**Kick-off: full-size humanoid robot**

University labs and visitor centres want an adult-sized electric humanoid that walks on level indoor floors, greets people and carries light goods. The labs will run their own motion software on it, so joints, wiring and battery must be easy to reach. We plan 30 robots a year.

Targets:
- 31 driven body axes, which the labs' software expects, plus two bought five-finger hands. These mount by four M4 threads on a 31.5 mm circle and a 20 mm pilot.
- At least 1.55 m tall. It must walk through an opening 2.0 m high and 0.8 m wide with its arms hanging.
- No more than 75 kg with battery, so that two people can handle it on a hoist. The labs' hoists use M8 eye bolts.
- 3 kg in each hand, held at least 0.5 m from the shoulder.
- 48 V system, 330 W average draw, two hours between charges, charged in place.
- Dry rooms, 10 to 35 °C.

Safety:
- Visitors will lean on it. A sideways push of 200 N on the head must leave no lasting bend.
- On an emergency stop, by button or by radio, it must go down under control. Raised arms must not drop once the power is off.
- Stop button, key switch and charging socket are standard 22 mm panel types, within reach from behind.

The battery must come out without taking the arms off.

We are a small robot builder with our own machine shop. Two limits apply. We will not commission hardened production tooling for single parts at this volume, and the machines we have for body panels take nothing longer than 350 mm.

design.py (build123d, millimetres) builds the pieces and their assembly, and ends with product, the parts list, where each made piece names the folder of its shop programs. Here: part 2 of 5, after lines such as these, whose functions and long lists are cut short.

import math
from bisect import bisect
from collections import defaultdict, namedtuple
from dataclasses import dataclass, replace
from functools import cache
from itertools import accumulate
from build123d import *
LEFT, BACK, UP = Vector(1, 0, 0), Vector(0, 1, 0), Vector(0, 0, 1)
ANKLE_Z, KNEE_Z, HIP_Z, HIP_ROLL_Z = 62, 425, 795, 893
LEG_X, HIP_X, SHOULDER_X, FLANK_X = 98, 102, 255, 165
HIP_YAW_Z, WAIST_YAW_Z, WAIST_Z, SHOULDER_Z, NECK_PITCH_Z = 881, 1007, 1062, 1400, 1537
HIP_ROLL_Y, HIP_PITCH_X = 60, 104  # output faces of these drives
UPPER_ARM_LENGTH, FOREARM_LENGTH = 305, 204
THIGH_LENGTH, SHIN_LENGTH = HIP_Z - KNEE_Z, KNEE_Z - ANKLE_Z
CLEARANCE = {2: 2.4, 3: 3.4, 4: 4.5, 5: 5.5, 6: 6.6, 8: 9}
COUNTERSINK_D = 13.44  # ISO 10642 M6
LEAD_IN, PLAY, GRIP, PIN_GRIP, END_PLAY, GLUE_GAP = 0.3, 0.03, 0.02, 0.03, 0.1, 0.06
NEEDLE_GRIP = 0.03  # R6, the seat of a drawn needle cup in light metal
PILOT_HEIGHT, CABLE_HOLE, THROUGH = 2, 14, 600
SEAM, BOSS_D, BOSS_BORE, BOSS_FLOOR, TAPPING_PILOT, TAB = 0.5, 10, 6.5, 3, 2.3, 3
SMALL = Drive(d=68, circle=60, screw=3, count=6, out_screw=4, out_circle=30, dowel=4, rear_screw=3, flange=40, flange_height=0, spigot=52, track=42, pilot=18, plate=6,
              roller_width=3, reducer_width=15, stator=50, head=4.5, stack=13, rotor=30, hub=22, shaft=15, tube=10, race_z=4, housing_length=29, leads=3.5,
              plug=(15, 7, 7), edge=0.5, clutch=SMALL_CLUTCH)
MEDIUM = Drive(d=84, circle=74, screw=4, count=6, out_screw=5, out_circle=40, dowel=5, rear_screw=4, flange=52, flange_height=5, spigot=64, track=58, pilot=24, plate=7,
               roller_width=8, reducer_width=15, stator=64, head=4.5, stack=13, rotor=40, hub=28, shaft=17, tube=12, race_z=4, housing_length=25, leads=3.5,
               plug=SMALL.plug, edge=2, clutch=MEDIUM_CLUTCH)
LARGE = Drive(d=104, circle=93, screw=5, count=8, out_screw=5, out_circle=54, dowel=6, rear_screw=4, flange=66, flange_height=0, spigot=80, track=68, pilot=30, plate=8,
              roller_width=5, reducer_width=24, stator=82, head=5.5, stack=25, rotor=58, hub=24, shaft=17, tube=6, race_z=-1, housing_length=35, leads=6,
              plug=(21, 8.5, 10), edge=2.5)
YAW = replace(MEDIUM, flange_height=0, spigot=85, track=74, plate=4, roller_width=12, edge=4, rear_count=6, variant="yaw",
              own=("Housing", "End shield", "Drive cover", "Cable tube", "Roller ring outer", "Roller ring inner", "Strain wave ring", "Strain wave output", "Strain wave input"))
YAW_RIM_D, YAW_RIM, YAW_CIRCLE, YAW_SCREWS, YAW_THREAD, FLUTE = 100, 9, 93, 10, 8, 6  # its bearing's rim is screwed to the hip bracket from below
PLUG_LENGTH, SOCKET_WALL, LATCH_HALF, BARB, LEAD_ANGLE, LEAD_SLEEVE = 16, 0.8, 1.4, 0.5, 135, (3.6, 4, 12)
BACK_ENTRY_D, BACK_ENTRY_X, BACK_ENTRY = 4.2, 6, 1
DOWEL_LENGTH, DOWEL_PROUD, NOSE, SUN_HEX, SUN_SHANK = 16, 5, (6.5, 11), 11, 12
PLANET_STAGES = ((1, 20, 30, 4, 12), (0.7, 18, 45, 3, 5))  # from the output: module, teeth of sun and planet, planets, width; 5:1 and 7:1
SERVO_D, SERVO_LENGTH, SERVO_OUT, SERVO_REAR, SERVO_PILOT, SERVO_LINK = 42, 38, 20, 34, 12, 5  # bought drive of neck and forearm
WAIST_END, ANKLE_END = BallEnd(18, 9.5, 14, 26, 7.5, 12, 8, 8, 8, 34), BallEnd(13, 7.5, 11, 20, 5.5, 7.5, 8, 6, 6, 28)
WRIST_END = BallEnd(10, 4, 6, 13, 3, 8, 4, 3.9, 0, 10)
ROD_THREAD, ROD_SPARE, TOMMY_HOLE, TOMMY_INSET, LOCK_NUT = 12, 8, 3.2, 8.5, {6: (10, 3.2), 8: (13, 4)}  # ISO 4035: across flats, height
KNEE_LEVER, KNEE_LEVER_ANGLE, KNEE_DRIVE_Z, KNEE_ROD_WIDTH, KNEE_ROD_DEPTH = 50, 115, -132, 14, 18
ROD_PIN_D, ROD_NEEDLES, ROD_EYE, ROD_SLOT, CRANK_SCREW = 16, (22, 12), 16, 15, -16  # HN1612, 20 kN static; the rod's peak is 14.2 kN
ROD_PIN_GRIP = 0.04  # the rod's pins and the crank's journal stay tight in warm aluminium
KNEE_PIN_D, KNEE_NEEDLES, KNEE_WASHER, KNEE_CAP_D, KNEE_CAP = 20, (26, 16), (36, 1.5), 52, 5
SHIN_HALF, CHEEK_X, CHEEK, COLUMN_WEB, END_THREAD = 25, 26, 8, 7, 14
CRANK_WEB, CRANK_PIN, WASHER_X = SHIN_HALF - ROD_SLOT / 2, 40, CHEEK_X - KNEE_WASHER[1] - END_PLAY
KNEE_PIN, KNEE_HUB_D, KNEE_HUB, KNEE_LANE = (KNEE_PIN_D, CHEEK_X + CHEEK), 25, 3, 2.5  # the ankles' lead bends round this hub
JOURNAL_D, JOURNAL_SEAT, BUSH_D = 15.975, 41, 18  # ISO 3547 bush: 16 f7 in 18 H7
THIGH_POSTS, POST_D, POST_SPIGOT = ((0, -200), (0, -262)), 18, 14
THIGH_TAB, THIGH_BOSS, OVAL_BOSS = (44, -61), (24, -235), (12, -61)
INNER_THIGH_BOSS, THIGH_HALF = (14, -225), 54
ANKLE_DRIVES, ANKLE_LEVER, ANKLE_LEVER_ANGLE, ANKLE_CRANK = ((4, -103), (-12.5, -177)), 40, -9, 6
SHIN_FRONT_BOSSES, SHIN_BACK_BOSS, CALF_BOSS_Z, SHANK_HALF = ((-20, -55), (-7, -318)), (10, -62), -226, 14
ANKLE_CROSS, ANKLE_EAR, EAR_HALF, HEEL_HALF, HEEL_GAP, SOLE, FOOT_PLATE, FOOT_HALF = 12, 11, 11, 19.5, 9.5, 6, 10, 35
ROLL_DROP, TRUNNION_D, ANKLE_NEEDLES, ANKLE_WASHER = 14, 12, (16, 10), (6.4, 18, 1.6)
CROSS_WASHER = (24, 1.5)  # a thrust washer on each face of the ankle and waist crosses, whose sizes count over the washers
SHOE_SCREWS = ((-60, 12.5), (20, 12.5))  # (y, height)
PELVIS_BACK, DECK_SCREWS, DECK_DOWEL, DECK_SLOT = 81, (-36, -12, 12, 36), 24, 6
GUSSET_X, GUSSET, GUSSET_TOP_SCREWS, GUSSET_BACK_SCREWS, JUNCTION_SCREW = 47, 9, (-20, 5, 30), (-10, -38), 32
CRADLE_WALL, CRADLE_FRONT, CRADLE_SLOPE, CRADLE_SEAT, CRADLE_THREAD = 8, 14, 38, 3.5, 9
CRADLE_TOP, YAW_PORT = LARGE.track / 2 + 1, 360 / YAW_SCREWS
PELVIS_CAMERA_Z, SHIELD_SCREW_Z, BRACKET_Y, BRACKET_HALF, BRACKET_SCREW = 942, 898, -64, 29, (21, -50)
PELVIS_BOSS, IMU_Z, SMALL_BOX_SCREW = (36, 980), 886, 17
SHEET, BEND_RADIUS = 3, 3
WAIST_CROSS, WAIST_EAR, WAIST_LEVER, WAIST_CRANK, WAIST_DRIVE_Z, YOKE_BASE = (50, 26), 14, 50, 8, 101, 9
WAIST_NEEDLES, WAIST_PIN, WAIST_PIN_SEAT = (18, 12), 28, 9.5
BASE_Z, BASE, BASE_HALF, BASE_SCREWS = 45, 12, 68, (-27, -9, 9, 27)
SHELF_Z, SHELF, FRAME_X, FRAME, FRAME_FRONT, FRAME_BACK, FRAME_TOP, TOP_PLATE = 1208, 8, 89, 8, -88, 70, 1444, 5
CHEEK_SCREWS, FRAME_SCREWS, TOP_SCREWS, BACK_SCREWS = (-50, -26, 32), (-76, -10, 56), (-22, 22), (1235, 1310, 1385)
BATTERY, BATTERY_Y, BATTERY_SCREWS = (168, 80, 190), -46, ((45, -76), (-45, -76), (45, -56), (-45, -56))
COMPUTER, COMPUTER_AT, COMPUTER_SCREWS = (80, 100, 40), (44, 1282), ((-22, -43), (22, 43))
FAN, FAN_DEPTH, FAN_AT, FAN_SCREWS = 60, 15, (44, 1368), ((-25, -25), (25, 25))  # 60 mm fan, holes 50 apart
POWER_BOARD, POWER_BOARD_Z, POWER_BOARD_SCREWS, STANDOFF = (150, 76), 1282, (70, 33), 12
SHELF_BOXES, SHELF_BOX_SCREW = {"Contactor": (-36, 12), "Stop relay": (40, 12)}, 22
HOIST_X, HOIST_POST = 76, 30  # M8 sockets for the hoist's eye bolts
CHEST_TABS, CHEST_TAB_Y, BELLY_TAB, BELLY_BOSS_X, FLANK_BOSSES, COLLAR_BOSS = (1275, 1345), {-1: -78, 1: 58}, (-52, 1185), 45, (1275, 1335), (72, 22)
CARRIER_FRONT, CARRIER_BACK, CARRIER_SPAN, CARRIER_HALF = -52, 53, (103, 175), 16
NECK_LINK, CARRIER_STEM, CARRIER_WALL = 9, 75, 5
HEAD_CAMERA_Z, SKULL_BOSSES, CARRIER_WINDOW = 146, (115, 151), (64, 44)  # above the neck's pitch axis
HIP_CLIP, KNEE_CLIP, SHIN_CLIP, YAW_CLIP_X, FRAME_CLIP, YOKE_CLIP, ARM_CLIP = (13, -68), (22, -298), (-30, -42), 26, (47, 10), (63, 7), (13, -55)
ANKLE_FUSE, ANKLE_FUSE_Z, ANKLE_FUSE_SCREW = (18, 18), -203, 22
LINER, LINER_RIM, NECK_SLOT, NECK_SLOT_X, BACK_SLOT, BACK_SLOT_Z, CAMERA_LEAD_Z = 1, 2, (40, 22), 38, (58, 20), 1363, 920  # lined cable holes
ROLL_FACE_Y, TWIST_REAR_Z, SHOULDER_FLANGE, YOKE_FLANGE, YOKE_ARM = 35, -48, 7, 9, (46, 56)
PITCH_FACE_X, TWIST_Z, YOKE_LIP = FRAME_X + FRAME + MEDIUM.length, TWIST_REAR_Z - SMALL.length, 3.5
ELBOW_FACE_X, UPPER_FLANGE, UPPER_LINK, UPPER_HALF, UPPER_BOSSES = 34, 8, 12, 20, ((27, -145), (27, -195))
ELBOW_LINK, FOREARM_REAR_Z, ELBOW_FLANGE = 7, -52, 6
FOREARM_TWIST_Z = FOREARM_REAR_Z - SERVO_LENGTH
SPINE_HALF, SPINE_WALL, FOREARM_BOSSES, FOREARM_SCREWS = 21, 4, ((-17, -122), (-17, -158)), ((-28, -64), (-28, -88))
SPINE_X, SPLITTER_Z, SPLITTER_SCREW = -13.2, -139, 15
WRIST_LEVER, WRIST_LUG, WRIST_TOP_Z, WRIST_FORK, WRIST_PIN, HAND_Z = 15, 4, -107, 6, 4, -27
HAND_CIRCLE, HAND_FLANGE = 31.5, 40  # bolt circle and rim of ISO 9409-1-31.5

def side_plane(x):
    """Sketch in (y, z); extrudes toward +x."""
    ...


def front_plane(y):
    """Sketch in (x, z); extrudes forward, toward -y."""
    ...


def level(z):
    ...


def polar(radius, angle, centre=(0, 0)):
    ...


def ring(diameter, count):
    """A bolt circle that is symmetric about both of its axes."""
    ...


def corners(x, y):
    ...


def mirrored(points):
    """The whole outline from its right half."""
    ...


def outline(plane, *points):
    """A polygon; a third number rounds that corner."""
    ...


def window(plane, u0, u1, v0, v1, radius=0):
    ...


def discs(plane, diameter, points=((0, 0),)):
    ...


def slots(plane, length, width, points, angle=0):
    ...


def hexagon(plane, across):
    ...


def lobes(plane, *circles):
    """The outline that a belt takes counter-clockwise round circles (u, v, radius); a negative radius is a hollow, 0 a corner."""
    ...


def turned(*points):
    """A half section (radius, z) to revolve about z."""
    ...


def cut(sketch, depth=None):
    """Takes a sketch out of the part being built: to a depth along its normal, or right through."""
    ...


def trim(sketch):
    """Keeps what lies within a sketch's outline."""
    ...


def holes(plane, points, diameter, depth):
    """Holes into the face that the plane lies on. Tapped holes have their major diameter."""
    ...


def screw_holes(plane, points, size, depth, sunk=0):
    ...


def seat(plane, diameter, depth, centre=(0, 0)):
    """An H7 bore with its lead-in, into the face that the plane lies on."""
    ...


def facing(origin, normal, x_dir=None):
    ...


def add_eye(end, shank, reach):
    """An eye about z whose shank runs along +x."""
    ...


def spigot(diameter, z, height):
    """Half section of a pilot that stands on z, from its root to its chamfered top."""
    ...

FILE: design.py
def make_wave_generator(m):
    """z = 0 is the housing's face; it is dished round the motor's front bearing."""
    r, bore, dish = m.stator / 2 - 0.9, (m.shaft - 1) / 2, m.race / 2 + 3
    with BuildPart() as part:
        revolve(turned((bore, NOSE[0]), (dish, NOSE[0]), (dish, 1.5), (r, 1.5), (r, 7.5), (dish + 3, 7.5), (dish + 3, 8.5), (bore + 3, 8.5),
                       (bore + 3, NOSE[1]), (bore, NOSE[1])))
    return part.part


def make_planet_stages(m):
    """Both carriers with their planets, and the sun wheel between them, as one piece without teeth"""
    top, plate = 0, 2.5
    with BuildPart() as part:
        revolve(turned((0, 0), *spigot(m.pilot, 0, 7), (0, 7)))
        for module, sun, planet, count, width in PLANET_STAGES:
            extrude(discs(level(top), m.flange), -plate)
            extrude(discs(level(top - plate), module * planet - 0.4, ring(module * (sun + planet), count)), -width)
            if not top:
                extrude(discs(level(-plate), module * sun), -width)
            top -= plate + width
        cut(discs(Plane.XY, m.tube + 1))
    return part.part


def make_sun_wheel(m):
    """z = 0 lies on the rotor shaft's end, and its hexagon shank sits in the shaft, where retaining compound takes up the play."""
    module, sun, _, _, width = PLANET_STAGES[-1]
    with BuildPart() as part:
        extrude(discs(Plane.XY, module * sun), width + 0.7)
        extrude(hexagon(Plane.XY, SUN_HEX - GLUE_GAP), 1 - SUN_SHANK)
        cut(discs(Plane.XY, m.tube + 1))
    return part.part


def plug_offset(m, second, name=""):
    """Where a lead enters the plug. In some drives the two change places, so that they do not cross."""
    changed = (name.startswith("right") and "ankle" not in name) != name.endswith("shoulder roll")
    return (m.plug[0] / 4 + 0.5) * (1 if second != changed else -1)


def make_drive_socket(m):
    """Its mouth faces +x at the origin, and the plug's barb drops into the window in its roof."""
    width, height, length = m.plug
    with BuildPart() as part:
        extrude(outline(Plane.XY, (0, -width / 2), (0, width / 2), (-length, width / 2, 2.5), (-length, -width / 2, 2.5)), height / 2, both=True)
        cut(plug_key(m, SOCKET_WALL), 1.5 - length)
        cut(window(level(-height / 2), 1.5 - length, 4 - length + END_PLAY, -LATCH_HALF - 0.2, LATCH_HALF + 0.2), 2 * SOCKET_WALL)
    return part.part


def plug_key(m, inset):
    u, v = m.plug[0] / 2 - inset, m.plug[1] / 2 - inset
    return outline(side_plane(0), (-u, -v), (u - 1.5, -v), (u, 1.5 - v), (u, v - 1.5), (u - 1.5, v), (-u, v))


def make_drive_plug(m, angled=False):
    """Each pole clamps the lead that comes and the one that goes on, so that the contacts carry one motor's current only. The leads are clamped
    after they are threaded, and the hood grips their jackets. The angled one takes them through its back too. The latch is"""
    width, height, socket = m.plug
    tip, back = 2 - socket, -height / 2
    roof = back + SOCKET_WALL + END_PLAY
    with BuildPart() as part:
        extrude(window(side_plane(0), -width / 2, width / 2, back, -back, 1), PLUG_LENGTH)
        extrude(plug_key(m, SOCKET_WALL + END_PLAY), tip)
        extrude(outline(Plane.XZ, (tip, roof), (tip + 1.5, roof - BARB - END_PLAY), (tip + 2, roof - BARB - END_PLAY), (tip + 2, roof)), LATCH_HALF, both=True)
        cut(outline(side_plane(tip), *mirrored([(LATCH_HALF, roof + 0.6), (LATCH_HALF, back), (LATCH_HALF + 0.4, back), (LATCH_HALF + 0.4, roof + 1.4)])), 15)
        if angled:
            cut(discs(level(back), BACK_ENTRY_D, [(BACK_ENTRY_X, plug_offset(m, second)) for second in (False, True)]), BACK_ENTRY)
    return part.part


def make_servo_case():
    with BuildPart() as part:
        revolve(turned((3, -10), (14, -10), (14, -2), (SERVO_D / 2 - 1, -2), (SERVO_D / 2, -3), (SERVO_D / 2, -SERVO_LENGTH),
                       *spigot(SERVO_PILOT, -SERVO_LENGTH, -PILOT_HEIGHT), (3, -SERVO_LENGTH - PILOT_HEIGHT)))
        holes(facing((0, 0, -SERVO_LENGTH), (0, 0, -1)), ring(SERVO_REAR, 4), 3, 8)
    return part.part


def make_servo_output():
    with BuildPart() as part:
        revolve(turned((3, -10 + END_PLAY), (14 - PLAY, -10 + END_PLAY), (14 - PLAY, 0), *spigot(SERVO_PILOT, 0, PILOT_HEIGHT), (3, PILOT_HEIGHT)))
        holes(Plane.XY, ring(SERVO_OUT, 4), 3, 8)
    return part.part


# The three faces at which a link meets a drive. Each plane lies on the link's face and looks at the drive
def beyond(plane, thickness):
    return Plane(plane.origin - plane.z_dir * thickness, plane.x_dir, -plane.z_dir)


def carry_by_front(plane, m):
    seat(plane, m.spigot, m.plate)
    screw_holes(beyond(plane, m.plate), ring(m.circle, m.count), m.screw, m.plate, m.screw)


def carry_by_rear(plane, m, thickness):
    seat(plane, m.pilot, thickness)
    screw_holes(plane, m.rear_screws, m.rear_screw, thickness)


def take_output(plane, m, thickness, sunk=0, pilot=0):
    """pilot: the depth of a blind seat."""
    seat(plane, m.pilot, pilot or thickness)
    holes(plane, m.dowels, m.dowel + GRIP, DOWEL_PROUD + 0.5 if pilot else thickness)
    screw_holes(beyond(plane, thickness), ring(m.out_circle, m.count), m.out_screw, thickness, sunk)


def take_servo(plane, circle, thickness=SERVO_LINK):
    seat(plane, SERVO_PILOT, thickness)
    screw_holes(plane, ring(circle, 4), 3, thickness)


# ---------------------------------------------------------------- pelvis and legs
def tap(normal, points, size, depth):
    """Tapped holes at places (x, y, z) on faces that look one way."""
    with Locations(*[facing(p, normal).location for p in points]):
        Cylinder(size / 2, depth, align=(Align.CENTER, Align.CENTER, Align.MAX), mode=Mode.SUBTRACT)


def countersink(plane, points):
    with Locations(*[plane.location * Pos(*p) for p in points]):
        CounterSinkHole(CLEARANCE[6] / 2, COUNTERSINK_D / 2, CHEEK, counter_sink_angle=90)


def make_pelvis_plate():
    """Origin between the hips, at the height of their roll axes."""
    top, face, dowel = WAIST_YAW_Z + MEDIUM.roller_z - HIP_ROLL_Z, HIP_ROLL_Y - LARGE.roller_z, (5 - GRIP) / 2
    with BuildPart() as part:
        extrude(lobes(front_plane(PELVIS_BACK), *mirrored([(44, -33, -10), (HIP_X, 0, 53), (66, 66, -10), (56, top, 0)])), PELVIS_BACK - HIP_ROLL_Y - 1)
        for s in (1, -1):
            cut(outline(front_plane(face), (s * 47, -70), (s * 170, -70), (s * 170, 70), (s * 90, 70), (s * 47, 27, 40)), -20)
            carry_by_front(facing((s * HIP_X, face, 0), (0, 1, 0)), LARGE)
        cut(window(front_plane(0), -26, 26, 10, 80, 12))  # cable window
        tap((0, 0, 1), [(x, PELVIS_BACK - 10, top) for x in DECK_SCREWS], 5, 15)
        for x, y in mirrored([(DECK_DOWEL, PELVIS_BACK - 10)]):
            revolve(outline(front_plane(y), (x, top), (x + dowel, top), (x + dowel, top - 12), (x, top - 13.5)), Axis((x, y, 0), UP), mode=Mode.SUBTRACT)
        screw_holes(facing((0, PELVIS_BACK, top), (0, 1, 0), -LEFT), mirrored([(GUSSET_X, z) for z in GUSSET_BACK_SCREWS]), 5, PELVIS_BACK, 5)
        tap((0, 1, 0), [(s * x, PELVIS_BACK, z - HIP_ROLL_Z) for s in (1, -1) for x, z in (PELVIS_BOSS,)], 3, 8)
        cut(discs(front_plane(0), 3, mirrored([(x, IMU_Z - HIP_ROLL_Z) for x in (SMALL_BOX_SCREW, JUNCTION_SCREW)])))
    return part.part


def make_deck_gusset():
    """It props the deck against the pelvis plate; the deck's underside is z = 0"""
    back, front, foot = HIP_ROLL_Y + 1, GUSSET_TOP_SCREWS[0] - 8, GUSSET_BACK_SCREWS[1] - 7
    with BuildPart() as part:
        extrude(outline(side_plane(0), (back, 0), (front, 0), (front, -19, 6), (back - 20, foot, 20), (back, foot)), GUSSET / 2, both=True)
        tap((0, 0, 1), [(0, y, 0) for y in GUSSET_TOP_SCREWS], 5, END_THREAD + 1)
        tap((0, 1, 0), [(0, back, z) for z in GUSSET_BACK_SCREWS], 5, END_THREAD)
    return part.part


def deck_screws():
    return [(x, PELVIS_BACK - 10) for x in DECK_SCREWS] + mirrored([(GUSSET_X, y) for y in GUSSET_TOP_SCREWS])


def deck_outline(z, inset=0):
    x, front, back = 64 - inset, -67 + inset, PELVIS_BACK + 2 - inset
    return outline(level(z), (x, front, 34), (x, back, 8), (-x, back, 8), (-x, front, 34))


def make_pelvis_deck():
    """Origin on the waist yaw drive's output face."""
    with BuildPart() as part:
        extrude(deck_outline(MEDIUM.roller_z), MEDIUM.plate)
        carry_by_front(facing((0, 0, MEDIUM.roller_z), (0, 0, -1), BACK), MEDIUM)
        screw_holes(level(-1), deck_screws(), 5, MEDIUM.plate, 4.5)
        hole, slot = mirrored([(DECK_DOWEL, PELVIS_BACK - 10)])  # the slot takes up an error in the dowels' distance
        cut(discs(Plane.XY, 5 + GRIP, [hole]))
        cut(slots(Plane.XY, DECK_SLOT, 5 + PLAY, [slot]))
        cut(discs(Plane.XY, 4, mirrored([BRACKET_SCREW])))
    return part.part


def make_camera_bracket():
    """Hangs under the deck, whose underside is z = 0"""
    top = WAIST_YAW_Z + MEDIUM.roller_z
    foot, inner = SHIELD_SCREW_Z - 7 - top, BRACKET_Y + SHEET
    with BuildPart() as part:
        extrude(outline(side_plane(0), (-44, 0), (BRACKET_Y, 0, BEND_RADIUS + SHEET), (BRACKET_Y, foot), (inner, foot), (inner, -SHEET, BEND_RADIUS), (-44, -SHEET)),
                BRACKET_HALF, both=True)
        screw_holes(Plane.XY, mirrored([BRACKET_SCREW]), 4, SHEET)
        cut(discs(front_plane(0), CLEARANCE[3], mirrored([(22.5, PELVIS_CAMERA_Z - top)])))  # the camera's two M3 holes, 45 apart
        cut(discs(front_plane(0), CABLE_HOLE, [(0, CAMERA_LEAD_Z - top)]))
        cut(discs(front_plane(0), 3, [(0, SHIELD_SCREW_Z - top)]))
    return part.part


def make_hip_bracket():
    """A closed band round the yaw drive, whose slanted wall carries the pitch torque to the roll flange; origin where the roll and yaw axes cross."""
    under, flange, room = HIP_YAW_Z - HIP_ROLL_Z - YAW.roller_z + YAW_RIM, HIP_ROLL_Y - YOKE_FLANGE, YAW.spigot / 2 + 0.25
    r, (upper, side) = YAW.spigot / 2 + CRADLE_WALL, ring(LARGE.out_circle, LARGE.count)[1::-1]
    with BuildPart() as part:
        extrude(outline(side_plane(0), (HIP_ROLL_Y, CRADLE_TOP), (CRADLE_SLOPE, CRADLE_TOP, 20), (-r - 1, under + CRADLE_FRONT), (-r - 1, under),
                        (flange, under), (flange, -CRADLE_TOP), (HIP_ROLL_Y, -CRADLE_TOP)), r + 1, both=True)
        trim(lobes(Plane.XY, (0, 0, r), *mirrored([(r - CRADLE_WALL, HIP_ROLL_Y - CRADLE_WALL, CRADLE_WALL)])))
        cut(discs(level(under + CRADLE_SEAT), 2 * room), CRADLE_TOP)
        cut(window(level(upper[1] - 4.5), -side[0], side[0], 0, flange), CRADLE_TOP)  # room for the heads of the roll flange's screws
        for s in (1, -1):
            cut(lobes(level(under + CRADLE_SEAT), (s * side[0], 28, 5), (s * side[0] + 4.3, flange - 3.2, 3.2), (s * side[0] - 4.3, flange - 3.2, 3.2)), CRADLE_TOP)
            cut(outline(front_plane(flange), (s * 18, -CRADLE_TOP), (s * 60, -CRADLE_TOP), (s * 60, under), (s * 44, under, 4.2)), -YOKE_FLANGE)
            holes(yaw_clip(s), [(0, 0)], 3, 10)
        cut(discs(front_plane(0), 7, mirrored([side])), r)  # for the driver
        take_output(facing((0, HIP_ROLL_Y, 0), (0, 1, 0)), LARGE, YOKE_FLANGE, pilot=PILOT_HEIGHT + 0.5)
        underside = facing((0, 0, under), (0, 0, -1), BACK)
        seat(underside, YAW.spigot, CRADLE_SEAT)
        holes(underside, ring(YAW_CIRCLE, YAW_SCREWS), YAW.screw, CRADLE_THREAD)
    return part.part


def make_hip_column():
    """Origin on the yaw drive's output face; a channel that opens toward the other leg."""
    drop, face, inner = HIP_Z - HIP_YAW_Z, HIP_PITCH_X - HIP_X, -31
    with BuildPart() as part:
        extrude(lobes(side_plane(inner), (30, 0, 0), (-30, 0, 0), (-42, drop + 42, -12), (0, drop, 46), (42, drop + 42, -12)), face - inner)
        extrude(outline(Plane.XY, (face, -30), (27, -30, 24), (27, 30, 24), (face, 30)), -UPPER_FLANGE)
        cut(lobes(side_plane(inner), (21.8, -UPPER_FLANGE - 4.2, 4.2), (-21.8, -UPPER_FLANGE - 4.2, 4.2), (-42, drop + 42, -16), (0, drop, 41), (42, drop + 42, -16)),
            face - COLUMN_WEB - inner)
        top = facing((0, 0, 0), (0, 0, 1), BACK)
        seat(top, MEDIUM.pilot, PILOT_HEIGHT + 1)
        holes(top, MEDIUM.dowels, MEDIUM.dowel + GRIP, DOWEL_PROUD + 0.5)
        screw_holes(top, ring(MEDIUM.out_circle, MEDIUM.count), MEDIUM.out_screw, UPPER_FLANGE)
        cut(discs(top.offset(drop), 7, [p for p in ring(MEDIUM.out_circle, MEDIUM.count) if p[1] > 0]), -50)  # for the driver
        take_output(facing((face, 0, drop), (1, 0, 0)), LARGE, COLUMN_WEB)
    return part.part


def knee_fork_holes(plane, fit):
    """The holes that thigh frame and cheek share; the plane is the outer face."""
    inner = plane.offset(-CHEEK)
    countersink(plane, THIGH_POSTS)
    for y, z in THIGH_POSTS:
        seat(facing(inner.from_local_coords((y, z)), tuple(-plane.z_dir)), POST_SPIGOT, PILOT_HEIGHT + 0.5)
    seat(plane, KNEE_PIN_D + fit, CHEEK, (0, -THIGH_LENGTH))


def thigh_clips(s=1):
    """The leads of both drives pass the frame's edges; that of the ankles runs down its outer face."""
    hip = [facing((s * HIP_CLIP[0], side * THIGH_HALF, HIP_CLIP[1]), (0, side, 0), -UP) for side in (-1, 1)]
    return [*hip, facing((s * (CHEEK_X + CHEEK), *KNEE_CLIP), (s, 0, 0), -BACK)]


def shin_clip(s):
    return facing((s * SHIN_HALF, *SHIN_CLIP), (s, 0, 0), -BACK)


def yaw_clip(s):
    return facing((s * YAW_CLIP_X, HIP_ROLL_Y - YOKE_FLANGE / 2, CRADLE_TOP), (0, 0, 1), (*polar(1, 90 - s * (90 + YAW_PORT)), 0))


@cache
def make_thigh_frame():
    """Origin on the hip pitch axis. It steps outward between the hip drive and the knee drive"""
    inner, outer, hub = HIP_PITCH_X - LEG_X + 1, CHEEK_X + CHEEK, KNEE_HUB_D / 2
    lane = ((hub, 60), (hub, -hub, hub), (-40, -hub), (-40, -40), (40, -40), (40, 0), (hub + 6, 20, 10), (hub + 6, 45, 10), (hub + 1, 60))
    with BuildPart() as part:
        extrude(lobes(side_plane(inner), (0, 0, THIGH_HALF), (0, KNEE_DRIVE_Z, THIGH_HALF), (0, -THIGH_LENGTH, KNEE_CAP_D / 2), (0, KNEE_DRIVE_Z, THIGH_HALF)), outer - inner)
        cut(discs(side_plane(inner + LARGE.plate), LARGE.d + 2), 30)
        cut(window(side_plane(inner + LARGE.plate), -60, 60, -26, 60), 30)
        cut(outline(side_plane(CHEEK_X), *mirrored([(70, -420), (70, -92), (30, -69, 20)])), -30)
        carry_by_front(facing((inner + LARGE.plate, 0, 0), (1, 0, 0)), LARGE)
        carry_by_front(facing((outer, 0, KNEE_DRIVE_Z), (1, 0, 0)), LARGE)
        cut(window(side_plane(0), -17, 17, -326, -280, 11))
        cut(window(side_plane(0), -14, 14, -245, -217, 11))
        knee_fork_holes(side_plane(outer), -GRIP)
        holes(side_plane(outer), mirrored([THIGH_TAB, THIGH_BOSS, OVAL_BOSS, (ANKLE_FUSE_SCREW, ANKLE_FUSE_Z)]), 3, CHEEK)
        cut(outline(side_plane(outer), *[(y, z - THIGH_LENGTH, *radius) for y, z, *radius in lane]), -KNEE_LANE)  # the ankles' lead keeps outside the fork
        for plane in thigh_clips():
            holes(plane, [(0, 0)], 3, CHEEK)
    return part.part


def make_thigh_cheek():
    """The inner prong of the knee's fork, which also bears the crank's journal; origin on the hip pitch axis."""
    with BuildPart() as part:
        extrude(lobes(side_plane(CHEEK_X), (0, KNEE_DRIVE_Z, 17), (0, -THIGH_LENGTH, KNEE_CAP_D / 2)), CHEEK)
        cut(slots(side_plane(0), 46, 18, [(0, -303)], 90))
        knee_fork_holes(side_plane(CHEEK_X + CHEEK), GRIP)
        cut(discs(side_plane(0), 3, mirrored([INNER_THIGH_BOSS])))
        seat(side_plane(CHEEK_X + CHEEK), BUSH_D, CHEEK, (0, KNEE_DRIVE_Z))
    return part.part


def post_section():
    upper = [(0, CHEEK_X + PILOT_HEIGHT), *spigot(POST_SPIGOT, CHEEK_X, PILOT_HEIGHT)[::-1], (POST_D / 2, CHEEK_X)]
    return [*upper, *((r, -z) for r, z in reversed(upper))]


def make_thigh_post():
    with BuildPart() as part:
        revolve(turned(*post_section()))
        for s in (1, -1):
            tap((0, 0, s), [(0, 0, s * (CHEEK_X + PILOT_HEIGHT))], 6, END_THREAD)
    return part.part


def fork_pin_section(d, end):
    """As long as its fork is wide, so that the caps or washers do not squeeze it."""
    r, edge = d / 2, d / 20
    return [(0, end), (r - edge, end), (r, end - edge), (r, edge - end), (r - edge, -end), (0, -end)]


def make_fork_pin(d, end):
    """Shafting of 60 HRC, ground to h6"""
    with BuildPart() as part:
        revolve(turned(*fork_pin_section(d, end)))
        for s in (1, -1):
            tap((0, 0, s), [(0, 0, s * end)], 6, END_THREAD)
    return part.part


def journal_section(stock=0):
    r, running, end = ROD_PIN_D / 2 + stock, JOURNAL_D / 2 + stock, 2 * SHIN_HALF
    return [(0, end), (running - 0.5, end), (running, end - 1), (running, JOURNAL_SEAT), (r, JOURNAL_SEAT - 0.5), (r, 1), (r - 0.5, 0), (0, 0)]


def make_crank_journal():
    """Pressed into the crank; its end is ground to f7 for the bush"""
    with BuildPart() as part:
        revolve(turned(*journal_section()))
    return part.part


def knee_cap_section(outer):
    """The outer cap stands on a hub, and roofs the lane of the ankles' lead."""
    r, hole = KNEE_CAP_D / 2, CLEARANCE[6] / 2
    rim = [(r - 1, KNEE_CAP), (r, KNEE_CAP - 0.8), (r, KNEE_HUB), (KNEE_HUB_D / 2, KNEE_HUB), (KNEE_HUB_D / 2, 0)] if outer else [(r - 4, KNEE_CAP), (r, 2), (r, 0)]
    return [(COUNTERSINK_D / 2, KNEE_CAP), *rim, (hole, 0), (hole, KNEE_CAP + hole - COUNTERSINK_D / 2)]


def make_knee_cap(outer=False):
    with BuildPart() as part:
        revolve(turned(*knee_cap_section(outer)))
    return part.part


def make_crank(m, lever, thread, thickness, sunk):
    """z = 0 lies on the drive's output, and the arm points along +x"""
    with BuildPart() as part:
        extrude(lobes(Plane.XY, (0, 0, m.flange / 2 + 1), (lever, 0, thread + 2)), thickness)
        take_output(facing((0, 0, 0), (0, 0, -1)), m, thickness, sunk)
        cut(discs(Plane.XY, thread, [(lever, 0)]))
    return part.part


def make_knee_crank():
    """The driven web of a built-up crankshaft. z = 0 lies on the drive's output, and the rod swings past its bridge"""
    top = CRANK_WEB + ROD_SLOT
    with BuildPart() as part:
        extrude(lobes(Plane.XY, (0, 0, LARGE.flange / 2 + 1), (KNEE_LEVER, 0, ROD_EYE)), CRANK_WEB)
        extrude(lobes(level(CRANK_WEB), (0, 0, 11), (CRANK_SCREW, 0, 7.5)), ROD_SLOT)
        take_output(facing((0, 0, 0), (0, 0, -1)), LARGE, CRANK_WEB, CRANK_WEB - 10, PILOT_HEIGHT + 0.5)
        seat(level(CRANK_WEB), ROD_PIN_D - ROD_PIN_GRIP, CRANK_WEB, (KNEE_LEVER, 0))
        seat(level(top), ROD_PIN_D - ROD_PIN_GRIP, top)
        holes(level(top), [(CRANK_SCREW, 0)], 6, END_THREAD)
    return part.part


def make_crank_web():
    """The crank's second web: with it the rod's pin is held at both ends"""
    with BuildPart() as part:
        extrude(lobes(Plane.XY, (CRANK_SCREW + 7, 0, ROD_EYE), (KNEE_LEVER, 0, ROD_EYE - 3)), CRANK_WEB)
        cut(window(level(CHEEK + 1), 16, 70, -20, 20), CRANK_WEB)  # it runs clear of the shell
        for x in (0, KNEE_LEVER):
            seat(facing((0, 0, 0), (0, 0, -1)), ROD_PIN_D + GRIP, CRANK_WEB, (x, 0))
        screw_holes(level(CRANK_WEB), [(CRANK_SCREW, 0)], 6, CRANK_WEB, CRANK_WEB - 8)
    return part.part


def make_ankle_crank():
    return make_crank(SMALL, ANKLE_LEVER, ANKLE_END.thread, ANKLE_CRANK, 3)


def make_waist_crank():
    return make_crank(MEDIUM, WAIST_LEVER, WAIST_END.thread, WAIST_CRANK, 5)


def make_knee_rod():
    """From the lower eye along +x."""
    length, half, blend = THIGH_LENGTH + KNEE_DRIVE_Z, KNEE_ROD_WIDTH / 2, 30
    side = KNEE_ROD_DEPTH / 2 + blend
    with BuildPart() as part:
        extrude(lobes(level(-half), (0, 0, ROD_EYE), (27, -side, -blend), (length - 27, -side, -blend), (length, 0, ROD_EYE), (length - 27, side, -blend), (27, side, -blend)),
                KNEE_ROD_WIDTH)
        for x in (0, length):
            seat(level(half), ROD_NEEDLES[0] - NEEDLE_GRIP, KNEE_ROD_WIDTH, (x, 0))
    return part.part


def make_shin_frame():
    """Origin on the knee axis. The ankle drives lie in two pockets that open to opposite sides"""
    lever, ankle, ear = polar(KNEE_LEVER, KNEE_LEVER_ANGLE), -SHIN_LENGTH, ANKLE_CROSS + ANKLE_EAR - END_PLAY
    upper, lower = ANKLE_DRIVES
    with BuildPart() as part:
        extrude(lobes(side_plane(0), (0, 0, 25), (*lever, ROD_EYE), (lower[0] - 3, lower[1], 38.5), (-SHANK_HALF - 28, -256, -28), (-4, ankle + 24, SHANK_HALF - 4), (0, ankle, ANKLE_NEEDLES[0] / 2 + 3.5),
                      (4, ankle + 24, SHANK_HALF - 4), (SHANK_HALF + 11, -218, -11), (upper[0] - 2, upper[1], 38.5)), SHIN_HALF, both=True)
        for s, (y, z) in zip((1, -1), ANKLE_DRIVES):
            floor, face = s * (SHIN_HALF - 1 - SMALL.plate), facing((s * SHIN_HALF, 0, 0), (s, 0, 0))
            cut(slots(side_plane(floor), 2 * SMALL.d + 4, SMALL.d + 2, [(y + SMALL.d / 2 + 1, z)]), -s * 60)
            cut(window(side_plane(s * (SHIN_HALF - 1)), -70, 70, z - 54, z + 34), s * 5)  # the crank runs clear
            cut(window(side_plane(s * ear), -70, 70, -380, -230), s * 5)
            carry_by_front(facing((floor, y, z), (-s, 0, 0)), SMALL)
            holes(face, [(0, 0)], KNEE_WASHER[0] + 1, SHIN_HALF - WASHER_X)
            seat(face.offset(WASHER_X - SHIN_HALF), KNEE_NEEDLES[0] - NEEDLE_GRIP, WASHER_X)  # HK2016
            seat(facing((s * ear, 0, ankle), (s, 0, 0)), ANKLE_NEEDLES[0] - NEEDLE_GRIP, ear)
            holes(shin_clip(s), [(0, 0)], 3, 8)
            tap((s, 0, 0), [(s * shin_half(z), y, z) for y, z in (*SHIN_FRONT_BOSSES, SHIN_BACK_BOSS)], 3, 8)
        seat(side_plane(SHIN_HALF), ROD_PIN_D - ROD_PIN_GRIP, 2 * SHIN_HALF, lever)
        cut(slots(side_plane(0), 68, 18, [(0, -274)], 90))
        cut(window(side_plane(0), -24, 18, -50, -32, 8))
        cut(window(front_plane(0), -ROD_SLOT / 2, ROD_SLOT / 2, -21.5, 80, 7))
        cut(window(front_plane(0), -ANKLE_CROSS - END_PLAY, ANKLE_CROSS + END_PLAY, ankle - 30, ankle + 36, 8))
        tap((0, 1, 0), [(0, SHANK_HALF, CALF_BOSS_Z)], 3, 8)
    return part.part


def shin_half(z):
    return SHIN_HALF if z > -230 else ANKLE_CROSS + ANKLE_EAR - END_PLAY


def cross_outline(x, y, arm):
    return outline(level(arm), *mirrored([(arm, -y), (x, -arm), (x, arm), (arm, y)]))


def make_ankle_cross():
    """Origin on the pitch axis. The roll axis lies below it, so that each pin goes right through."""
    arm, half = TRUNNION_D / 2 + 3, ANKLE_CROSS - CROSS_WASHER[1]
    with BuildPart() as part:
        extrude(cross_outline(half, half, arm), -2 * arm - ROLL_DROP)
        seat(side_plane(half), TRUNNION_D - PIN_GRIP, 2 * half)
        seat(front_plane(-half), TRUNNION_D - PIN_GRIP, 2 * half, (0, -ROLL_DROP))
    return part.part


def make_waist_cross():
    """The cables pass through its middle; each arm has a seat for a pin"""
    x, y = (half - CROSS_WASHER[1] for half in WAIST_CROSS)
    with BuildPart() as part:
        extrude(cross_outline(x, y, 10), -20)
        for s in (1, -1):
            for face in (facing((s * x, 0, 0), (s, 0, 0)), facing((0, s * y, 0), (0, s, 0))):
                seat(face, TRUNNION_D - PIN_GRIP, WAIST_PIN_SEAT)
                holes(face, [(0, 0)], 5, y - CABLE_HOLE / 2 + 1)
        cut(window(Plane.XY, -CABLE_HOLE / 2, CABLE_HOLE / 2, -CABLE_HOLE / 2, CABLE_HOLE / 2, 4.2))
    return part.part


def waist_pin_section():
    r, bore = TRUNNION_D / 2, CLEARANCE[5] / 2
    return [(bore, WAIST_PIN), (r - 0.5, WAIST_PIN), (r, WAIST_PIN - 0.5), (r, 0.5), (r - 0.5, 0), (bore, 0)]

def make_waist_pin():
    """Shafting of 60 HRC, ground to h6. Its seat in the cross takes the load; the screw through it only keeps it there"""
    with BuildPart() as part:
        revolve(turned(*waist_pin_section()))
    return part.part


def make_foot_plate():
    """Origin on the ankle's pitch axis."""
    under, ear = SOLE - ANKLE_Z, ANKLE_CROSS + ANKLE_EAR - END_PLAY
    top, heel = under + FOOT_PLATE, polar(ANKLE_LEVER, ANKLE_LEVER_ANGLE)
    front, back, saddle = round(heel[0] - 7), round(heel[0] + 7), -ROLL_DROP - HEEL_GAP
    with BuildPart() as part:
        extrude(lobes(level(under), (0, -122, FOOT_HALF), (0, 33, FOOT_HALF)), FOOT_PLATE)
        for s in (1, -1):
            extrude(window(front_plane(s * ear), -EAR_HALF, EAR_HALF, top, EAR_HALF - ROLL_DROP), s * (ANKLE_EAR - 2 * END_PLAY))
            cut(window(level(top), s * 4, s * 25, -135, -72, 7), -6)
        extrude(outline(level(top), *mirrored([(EAR_HALF, ear), (EAR_HALF, front, 6.2), (HEEL_HALF, front), (HEEL_HALF, back)])), saddle - top)
        for s in (1, -1):
            extrude(window(level(saddle), s * HEEL_GAP, s * HEEL_HALF, front, back), 1 - saddle)  # the roll axis' bearing and screw go in between these lugs
            tap((s, 0, 0), [(s * HEEL_HALF, *heel)], ANKLE_END.thread, HEEL_HALF - HEEL_GAP)
            seat(facing((0, s * ear, -ROLL_DROP), (0, s, 0)), ANKLE_NEEDLES[0] - NEEDLE_GRIP, ear)
            tap((s, 0, 0), [(s * FOOT_HALF, y, z - ANKLE_Z) for y, z in SHOE_SCREWS], 3, 8)
    return part.part


def make_sole():
    with BuildPart() as part:
        extrude(lobes(Plane.XY, *mirrored([(6, -131, 34), (10, -60, 38), (10, 0, 38), (10, 42, 33)])), SOLE)
    return part.part


def rod_span(top, bottom, end):
    """Between the shoulders of a rod whose balls lie at these places."""
    return round(math.dist(top, bottom) - 2 * (end.reach + ROD_SPARE))


def ankle_balls(k):
    """Upper and lower ball of an ankle rod, from the knee axis."""
    s = (1, -1)[k]
    return ((s * (SHIN_HALF + ANKLE_CRANK + ANKLE_END.stud), *polar(ANKLE_LEVER, ANKLE_LEVER_ANGLE, ANKLE_DRIVES[k])),
            (s * (HEEL_HALF + ANKLE_END.stud), *polar(ANKLE_LEVER, ANKLE_LEVER_ANGLE, (0, -SHIN_LENGTH))))


def waist_balls(s):
    """Upper and lower ball of a waist rod, from the cross."""
    return ((s * (BASE_HALF - MEDIUM.roller_z + WAIST_CRANK + WAIST_END.stud), WAIST_LEVER, WAIST_DRIVE_Z),
            (s * (WAIST_CROSS[0] + WAIST_EAR - END_PLAY + WAIST_END.stud), WAIST_LEVER, 0))


def rod_relief(end):
    """The thread's run-out: diameter and width."""
    return {6: 4.6, 8: 6.2}[end.rod], 2


def make_rod(balls, end):
    """A bar through its cross hole holds it while the lock nuts are tightened."""
    half, r = rod_span(*balls, end) / 2, end.rod / 2
    (neck, width), tip = rod_relief(end), half + ROD_SPARE + ROD_THREAD
    upper = [(0, tip), (r - 0.8, tip), (r, tip - 0.8), (r, half + width), (neck / 2, half + width), (neck / 2, half), (r + 1, half)]
    with BuildPart() as part:
        revolve(turned(*upper, *((x, -z) for x, z in reversed(upper))))
        cut(discs(side_plane(0), TOMMY_HOLE, [(0, half - TOMMY_INSET)]))
    return part.part


# ---------------------------------------------------------------- waist, torso and neck
def make_waist_yoke():
    """Origin on the yaw drive's output face."""
    rise, outer = WAIST_Z - WAIST_YAW_Z, WAIST_CROSS[0] + WAIST_EAR - END_PLAY
    with BuildPart() as part:
        extrude(window(Plane.XY, -outer, outer, -44, 44, 20), YOKE_BASE)
        for s in (1, -1):
            extrude(lobes(side_plane(s * outer), (-22, YOKE_BASE, 0), (22, YOKE_BASE, 0), (34, 26, -12), (WAIST_LEVER, rise, 10), (0, rise, 18)), -s * (WAIST_EAR - 2 * END_PLAY))
            seat(facing((s * outer, 0, rise), (s, 0, 0)), WAIST_NEEDLES[0] - NEEDLE_GRIP, WAIST_EAR)
            for y in (22, -50):
                cut(window(Plane.XY, s * (WAIST_CROSS[0] - 10), s * 90, y, y + 28, 7), YOKE_BASE)
        cut(discs(side_plane(0), WAIST_END.thread, [(WAIST_LEVER, rise)]))
        take_output(facing((0, 0, 0), (0, 0, -1), BACK), MEDIUM, YOKE_BASE, 5)
    return part.part


def make_torso_base():
    """Origin at the waist cross"""
    outer = WAIST_CROSS[1] + WAIST_EAR - END_PLAY
    with BuildPart() as part:
        extrude(lobes(front_plane(0), (0, 0, 17), *mirrored([(38, BASE_Z - 12, -12), (BASE_HALF, BASE_Z, 0), (BASE_HALF, BASE_Z + BASE, 0)])), outer, both=True)
        cut(window(side_plane(0), -WAIST_CROSS[1] - END_PLAY, WAIST_CROSS[1] + END_PLAY, -30, BASE_Z))
        cut(discs(front_plane(0), CABLE_HOLE + 2, [(0, BASE_Z - 13)]))
        for s in (1, -1):
            seat(facing((0, s * outer, 0), (0, s, 0)), WAIST_NEEDLES[0] - NEEDLE_GRIP, WAIST_EAR)
            tap((s, 0, 0), [(s * BASE_HALF, y, BASE_Z + BASE / 2) for y in BASE_SCREWS], 4, 11)
        cut(window(Plane.XY, -38, 38, -19, 19, 11))
        tap((0, 1, 0), [(s * BELLY_BOSS_X, outer, BASE_Z + BASE / 2) for s in (1, -1)], 3, 8)
    return part.part


@cache
def make_waist_cheek():
    """Carries the left waist drive; origin at the waist cross"""
    top, outer = SHELF_Z - WAIST_Z, BASE_HALF + MEDIUM.plate
    with BuildPart() as part:
        extrude(outline(side_plane(BASE_HALF), (-35, BASE_Z), (35, BASE_Z), (45, 85, 20), (45, top), (-60, top), (-60, 110, 20)), MEDIUM.plate)
        carry_by_front(facing((BASE_HALF, 0, WAIST_DRIVE_Z), (-1, 0, 0)), MEDIUM)
        screw_holes(side_plane(outer), [(y, BASE_Z + BASE / 2) for y in BASE_SCREWS], 4, MEDIUM.plate, 4)
        tap((0, 0, 1), [(outer - MEDIUM.plate / 2, y, top) for y in CHEEK_SCREWS], 4, 10)
        cut(discs(side_plane(0), 3, [(BELLY_TAB[0], BELLY_TAB[1] - WAIST_Z)]))
    return part.part


def make_shelf():
    with BuildPart() as part:
        extrude(window(Plane.XY, -FRAME_X - FRAME, FRAME_X + FRAME, FRAME_FRONT, FRAME_BACK, 3), SHELF)
        cut(window(Plane.XY, -54, 54, -44, -6, 11))
        cut(window(Plane.XY, -54, 54, 30, 62, 11))
        cut(window(Plane.XY, -32, 32, -80, -54, 11))
        screw_holes(level(SHELF), mirrored([(BASE_HALF + MEDIUM.plate / 2, y) for y in CHEEK_SCREWS]), 4, SHELF, 4.5)
        screw_holes(level(SHELF), mirrored([(FRAME_X + FRAME / 2, y) for y in FRAME_SCREWS]), 4, SHELF)
        screw_holes(level(SHELF), BATTERY_SCREWS, 5, SHELF)
        cut(discs(Plane.XY, 4, [(x + s * SHELF_BOX_SCREW, y) for x, y in SHELF_BOXES.values() for s in (1, -1)]))
    return part.part


def frame_clip(s):
    return facing((-s * FRAME / 2, *FRAME_CLIP), (-s, 0, 0), (0, *polar(1, 110)))


def make_side_frame():
    """Origin on the shoulder axis, in the plate's middle; the same on both sides"""
    foot, top, half = SHELF_Z + SHELF - SHOULDER_Z, FRAME_TOP - SHOULDER_Z, FRAME / 2
    with BuildPart() as part:
        extrude(outline(side_plane(0), (FRAME_FRONT, foot), (FRAME_BACK, foot), (FRAME_BACK, 4, 10), (36, top), (-36, top), (FRAME_FRONT, -30, 20)), half, both=True)
        for y0, y1 in ((-68, -9), (9, 48)):
            cut(window(side_plane(0), y0, y1, foot + 20, -48, 11))
        carry_by_rear(side_plane(half), MEDIUM, FRAME)
        seat(beyond(side_plane(half), FRAME), MEDIUM.pilot, FRAME)
        tap((0, 0, -1), [(0, y, foot) for y in FRAME_SCREWS], 4, 10)
        tap((0, 0, 1), [(0, y, top) for y in TOP_SCREWS], 4, 9)
        tap((0, 1, 0), [(0, FRAME_BACK, z - SHOULDER_Z) for z in BACK_SCREWS], 4, 9)
        cut(discs(side_plane(0), 3, [(y, z - SHOULDER_Z) for y in CHEST_TAB_Y.values() for z in CHEST_TABS] + [(0, z - SHOULDER_Z) for z in FLANK_BOSSES] + [FRAME_CLIP]))
        cut(discs(side_plane(0), CABLE_HOLE, [(MEDIUM.port + 4, 0)]))  # a finger reaches the plug's latch
    return part.part


def make_top_plate():
    with BuildPart() as part:
        extrude(window(Plane.XY, -FRAME_X - FRAME, FRAME_X + FRAME, -32, 32, 4), TOP_PLATE)
        take_servo(level(TOP_PLATE), SERVO_REAR)
        screw_holes(level(TOP_PLATE), mirrored([(FRAME_X + FRAME / 2, y) for y in TOP_SCREWS]), 4, TOP_PLATE)
        cut(discs(Plane.XY, 3, corners(*COLLAR_BOSS)))
        cut(discs(Plane.XY, CLEARANCE[8], mirrored([(HOIST_X, 0)])))
        cut(slots(Plane.XY, *NECK_SLOT, mirrored([(NECK_SLOT_X, 0)]), 90))
    return part.part


def make_back_plate():
    """Origin behind the power board's middle; its z points to the back"""
    def spots(centre, offsets):
        return [(s * centre[0] + u, centre[1] - POWER_BOARD_Z + v) for s in (1, -1) for u, v in offsets]
    with BuildPart() as part:
        extrude(window(Plane.XY, SEAM - FRAME_X - FRAME, FRAME_X + FRAME - SEAM, -56, 120, 5), SHEET)
        cut(discs(Plane.XY, FAN - 4, spots(FAN_AT, [(0, 0)])))
        cut(discs(Plane.XY, 4, spots(FAN_AT, FAN_SCREWS)))
        cut(discs(Plane.XY, CLEARANCE[4], spots(COMPUTER_AT, COMPUTER_SCREWS) + mirrored([(FRAME_X + FRAME / 2, z - POWER_BOARD_Z) for z in BACK_SCREWS])))
        cut(discs(Plane.XY, 4.2, corners(*POWER_BOARD_SCREWS)))  # M3 clinch standoffs
        cut(slots(Plane.XY, *BACK_SLOT, [(0, BACK_SLOT_Z - POWER_BOARD_Z)], 90))
    return part.part


def make_neck_bracket():
    """Origin on the yaw servo's output"""
    rise, face = NECK_PITCH_Z - FRAME_TOP - TOP_PLATE - SERVO_LENGTH, -SERVO_LENGTH / 2
    with BuildPart() as part:
        extrude(lobes(Plane.XY, (0, 0, 15), (face, 15, 0), (face, -15, 0)), NECK_LINK)
        extrude(lobes(side_plane(face), (-15, NECK_LINK, 0), (-15, 0, 0), (15, 0, 0), (15, NECK_LINK, 0), (0, rise, SERVO_D / 2)), -NECK_LINK)
        take_servo(facing((0, 0, 0), (0, 0, -1)), SERVO_OUT, NECK_LINK)
        take_servo(facing((face, 0, rise), (1, 0, 0)), SERVO_REAR, NECK_LINK)
    return part.part


def make_head_carrier():
    """Origin on the pitch axis. Its stem bears 200 N on the side of the head at under half its yield"""
    inner, (low, high) = SERVO_LENGTH / 2, CARRIER_SPAN
    with BuildPart() as part:
        extrude(outline(side_plane(-CARRIER_HALF), (-15, -15, 10), (15, -15, 10), (15, 30, 30), (CARRIER_BACK, low), (CARRIER_BACK, high), (CARRIER_FRONT, high),
                        (CARRIER_FRONT, low), (-15, 30, 30)), CARRIER_HALF + inner + NECK_LINK)
        cut(outline(side_plane(inner), (-70, -20), (70, -20), (70, low), (CARRIER_BACK - CARRIER_WALL, low), (CARRIER_BACK - CARRIER_WALL, high),
                    (CARRIER_FRONT + CARRIER_WALL, high), (CARRIER_FRONT + CARRIER_WALL, low), (-70, low)), -inner - CARRIER_HALF)
        cut(window(side_plane(inner + CARRIER_WALL), -70, 70, CARRIER_STEM, high), NECK_LINK)
        take_servo(facing((inner, 0, 0), (-1, 0, 0)), SERVO_OUT, NECK_LINK)
        cut(window(side_plane(0), -CARRIER_WINDOW[0] / 2, CARRIER_WINDOW[0] / 2, low, low + CARRIER_WINDOW[1], 11))
        screw_holes(front_plane(CARRIER_FRONT), mirrored([(10, HEAD_CAMERA_Z)]), 3, CARRIER_WALL)
        tap((0, 1, 0), [(0, CARRIER_BACK, z) for z in SKULL_BOSSES], 3, CARRIER_WALL)
    return part.part


# ---------------------------------------------------------------- arms
def yoke_clip():
    return facing((YOKE_CLIP[0], YOKE_ARM[1], YOKE_CLIP[1]), (0, 1, 0), -UP)


def arm_clip():
    return facing((ELBOW_FACE_X - 1 - UPPER_LINK, *ARM_CLIP), (-1, 0, 0), -BACK)


@cache
def make_shoulder_yoke():
    """Origin on the pitch drive's output face; its arm passes behind the shoulder."""
    reach, (front, back) = SHOULDER_X - PITCH_FACE_X, YOKE_ARM
    with BuildPart() as part:
        extrude(lobes(side_plane(-YOKE_LIP), (0, 0, 40), (back, -40, 0), (back, 40, 0)), YOKE_LIP + YOKE_FLANGE)
        cut(discs(side_plane(0), MEDIUM.flange + 1), -YOKE_LIP)
        extrude(lobes(front_plane(back), (0, 40, 0), (0, -40, 0), (45, -20, 20), (reach, 0, 27), (45, 20, 20)), back - front)
        extrude(discs(front_plane(front), SMALL.flange + 2, [(reach, 0)]), front - ROLL_FACE_Y)
        take_output(facing((0, 0, 0), (-1, 0, 0)), MEDIUM, YOKE_FLANGE)
        take_output(facing((reach, ROLL_FACE_Y, 0), (0, -1, 0), UP), SMALL, back - ROLL_FACE_Y, back - ROLL_FACE_Y - YOKE_FLANGE)
        cut(slots(front_plane(0), 40, CABLE_HOLE + 4, [(36, 0)]))
        holes(yoke_clip(), [(0, 0)], 3, 8)
    return part.part


def shoulder_bosses(side):
    z = TWIST_REAR_Z + SHOULDER_FLANGE / 2
    if side < 0:
        return [facing((0, -ROLL_FACE_Y, z), (0, -1, 0)), *(facing((s * (SMALL.d / 2 + 1), -14, z), (s, 0, 0)) for s in (1, -1))]
    return [facing((x, ROLL_FACE_Y - 1, z), (0, 1, 0)) for x in (-12, 12)]


def make_shoulder_link():
    """Origin on the roll axis; it carries the roll drive and, below it, the twist drive"""
    back, top, r = ROLL_FACE_Y - 1, TWIST_REAR_Z + SHOULDER_FLANGE, SMALL.d / 2 + 1
    with BuildPart() as part:
        extrude(lobes(front_plane(back), (0, 0, r), (-r, TWIST_REAR_Z, 0), (r, TWIST_REAR_Z, 0)), SMALL.plate)
        extrude(outline(level(top), (r, back), (-r, back), (-r, -r, 18), (r, -r, 18)), -SHOULDER_FLANGE)
        carry_by_front(facing((0, back - SMALL.plate, 0), (0, -1, 0), UP), SMALL)
        carry_by_rear(facing((0, 0, TWIST_REAR_Z), (0, 0, -1)), SMALL, SHOULDER_FLANGE)
        for s in (1, -1):  # the twist drive's leads leave its plug upward
            cut(window(level(top), s * (SMALL.port - 1), s * SMALL.d, -10, 7, 3.2), -SHOULDER_FLANGE)
        for plane in shoulder_bosses(-1) + shoulder_bosses(1):
            holes(plane, [(0, 0)], 3, 8)
    return part.part


def make_upper_arm_link():
    """Origin on the twist drive's output face"""
    elbow, outer = -UPPER_ARM_LENGTH - TWIST_Z, ELBOW_FACE_X - 1
    with BuildPart() as part:
        extrude(lobes(Plane.XY, (0, 0, UPPER_HALF), (outer, -UPPER_HALF, 0), (outer, UPPER_HALF, 0)), -UPPER_FLANGE)
        extrude(lobes(side_plane(outer), (0, elbow, SMALL.d / 2 + 1), *mirrored([(18, elbow + 39, -7), (33, elbow + 62, -20), (UPPER_HALF - 15, elbow + 100, 15), (UPPER_HALF, 0, 0)])),
                -UPPER_LINK)
        cut(window(side_plane(outer - SMALL.plate), -40, 40, elbow - 40, elbow + SMALL.d / 2 + 2), -10)
        take_output(facing((0, 0, 0), (0, 0, 1)), SMALL, UPPER_FLANGE)
        carry_by_front(facing((outer - SMALL.plate, 0, elbow), (-1, 0, 0), UP), SMALL)
        for s in (1, -1):
            tap((0, s, 0), [(x, s * UPPER_HALF, z - TWIST_Z) for x, z in UPPER_BOSSES], 3, 8)
        cut(slots(side_plane(0), 96, 13, [(0, -70)], 90))
        holes(arm_clip(), [(0, 0)], 3, 8)
    return part.part


def make_elbow_link():
    """Origin on the elbow axis; it carries the forearm's twist servo."""
    outer = ELBOW_FACE_X + ELBOW_LINK
    with BuildPart() as part:
        extrude(lobes(side_plane(ELBOW_FACE_X), (0, 0, 21), *mirrored([(-25, -30, -12), (-13, FOREARM_REAR_Z, 0)])), ELBOW_LINK)
        extrude(outline(level(FOREARM_REAR_Z), *mirrored([(23, -22, 4), (23, -13, 4.5), (outer, -13), (outer, 13), (23, 13, 4.5), (23, 22, 4)])), ELBOW_FLANGE)
        take_output(facing((ELBOW_FACE_X, 0, 0), (-1, 0, 0), UP), SMALL, ELBOW_LINK, 4)
        take_servo(facing((0, 0, FOREARM_REAR_Z), (0, 0, -1)), SERVO_REAR, ELBOW_FLANGE)
        for s in (1, -1):
            tap((s, 0, 0), [(s * outer, 0, FOREARM_REAR_Z + ELBOW_FLANGE / 2)], 3, 8)
    return part.part


def make_forearm_frame():
    """Origin on the twist servo's output; a spine that ends in the wrist's fork"""
    wrist, ball, inner = -FOREARM_LENGTH - FOREARM_TWIST_Z, WRIST_TOP_Z - FOREARM_TWIST_Z, SPINE_HALF - SPINE_WALL
    with BuildPart() as part:
        extrude(lobes(front_plane(0), (20, 0, 0), (-21, 0, 0), (-11, -76, 10), (0, wrist, 5.5), (SPINE_X + 12, -76, -12), (SPINE_X + 3.2, -SERVO_LINK - 3.2, -3.2),
                      (6.8, -SERVO_LINK - 3.2, -3.2), (WRIST_LEVER, ball, 5)), SPINE_HALF, both=True)
        for s in (1, -1):
            cut(window(side_plane(3), s * WRIST_LUG, s * 40, ball - 20, -SERVO_LINK), 30)
        cut(window(side_plane(0), -inner, inner, wrist - 20, -82, 6.5))
        seat(Plane.XY, SERVO_PILOT, SERVO_LINK)
        screw_holes(Plane.XY, ring(SERVO_OUT, 4), 3, SERVO_LINK)
        cut(discs(front_plane(0), WRIST_PIN - GRIP, [(0, wrist)]))
        cut(discs(front_plane(0), WRIST_END.thread, [(WRIST_LEVER, ball)]))
        cut(discs(side_plane(SPINE_X), 3, [(0, SPLITTER_Z - FOREARM_TWIST_Z + s * SPLITTER_SCREW) for s in (1, -1)]), -SPINE_HALF)
        for s in (1, -1):
            tap((0, s, 0), [(x, s * SPINE_HALF, z - FOREARM_TWIST_Z) for x, z in FOREARM_BOSSES], 3, 8)
    return part.part


def make_wrist_cross():
    with BuildPart() as part:
        Box(2 * (WRIST_FORK - END_PLAY), 2 * (SPINE_HALF - SPINE_WALL - END_PLAY), 9)
        cut(discs(side_plane(0), WRIST_PIN + PLAY))
        cut(discs(front_plane(0), WRIST_PIN + PLAY))
    return part.part


def make_wrist_yoke():
    """Origin at the wrist's centre"""
    top, bore = HAND_Z + SERVO_LINK, (WRIST_PIN - GRIP) / 2
    with BuildPart() as part:
        extrude(discs(level(HAND_Z), HAND_FLANGE), SERVO_LINK)
        for x0, x1 in ((-WRIST_FORK - 4, -WRIST_FORK), (WRIST_FORK, WRIST_LEVER + 4)):
            extrude(window(level(top), x0, x1, -WRIST_LUG, WRIST_LUG), WRIST_LUG - top)
        revolve(outline(Plane.XY, (-11, 0), (-11, bore), (10.6, bore), (11.8, 0)), Axis.X, mode=Mode.SUBTRACT)
        cut(discs(front_plane(0), WRIST_END.thread, [(WRIST_LEVER, 0)]))
        screw_holes(level(top), ring(HAND_CIRCLE, 4), 4, SERVO_LINK)
        seat(facing((0, 0, HAND_Z), (0, 0, -1)), 20, PILOT_HEIGHT + 0.5)
        cut(discs(Plane.XY, CLEARANCE[5], [(-14.5, 0)]))  # cable way
    return part.part


def make_wrist_actuator_case():
    with BuildPart() as part:
        add_eye(WRIST_END, 6, WRIST_END.reach)
        extrude(discs(side_plane(WRIST_END.reach), 16), 56)
        cut(discs(side_plane(WRIST_END.reach + 56), 5), -38)
    return part.part


def make_wrist_actuator_rod():
    with BuildPart() as part:
        add_eye(WRIST_END, 5 - PLAY, 55)
    return part.part
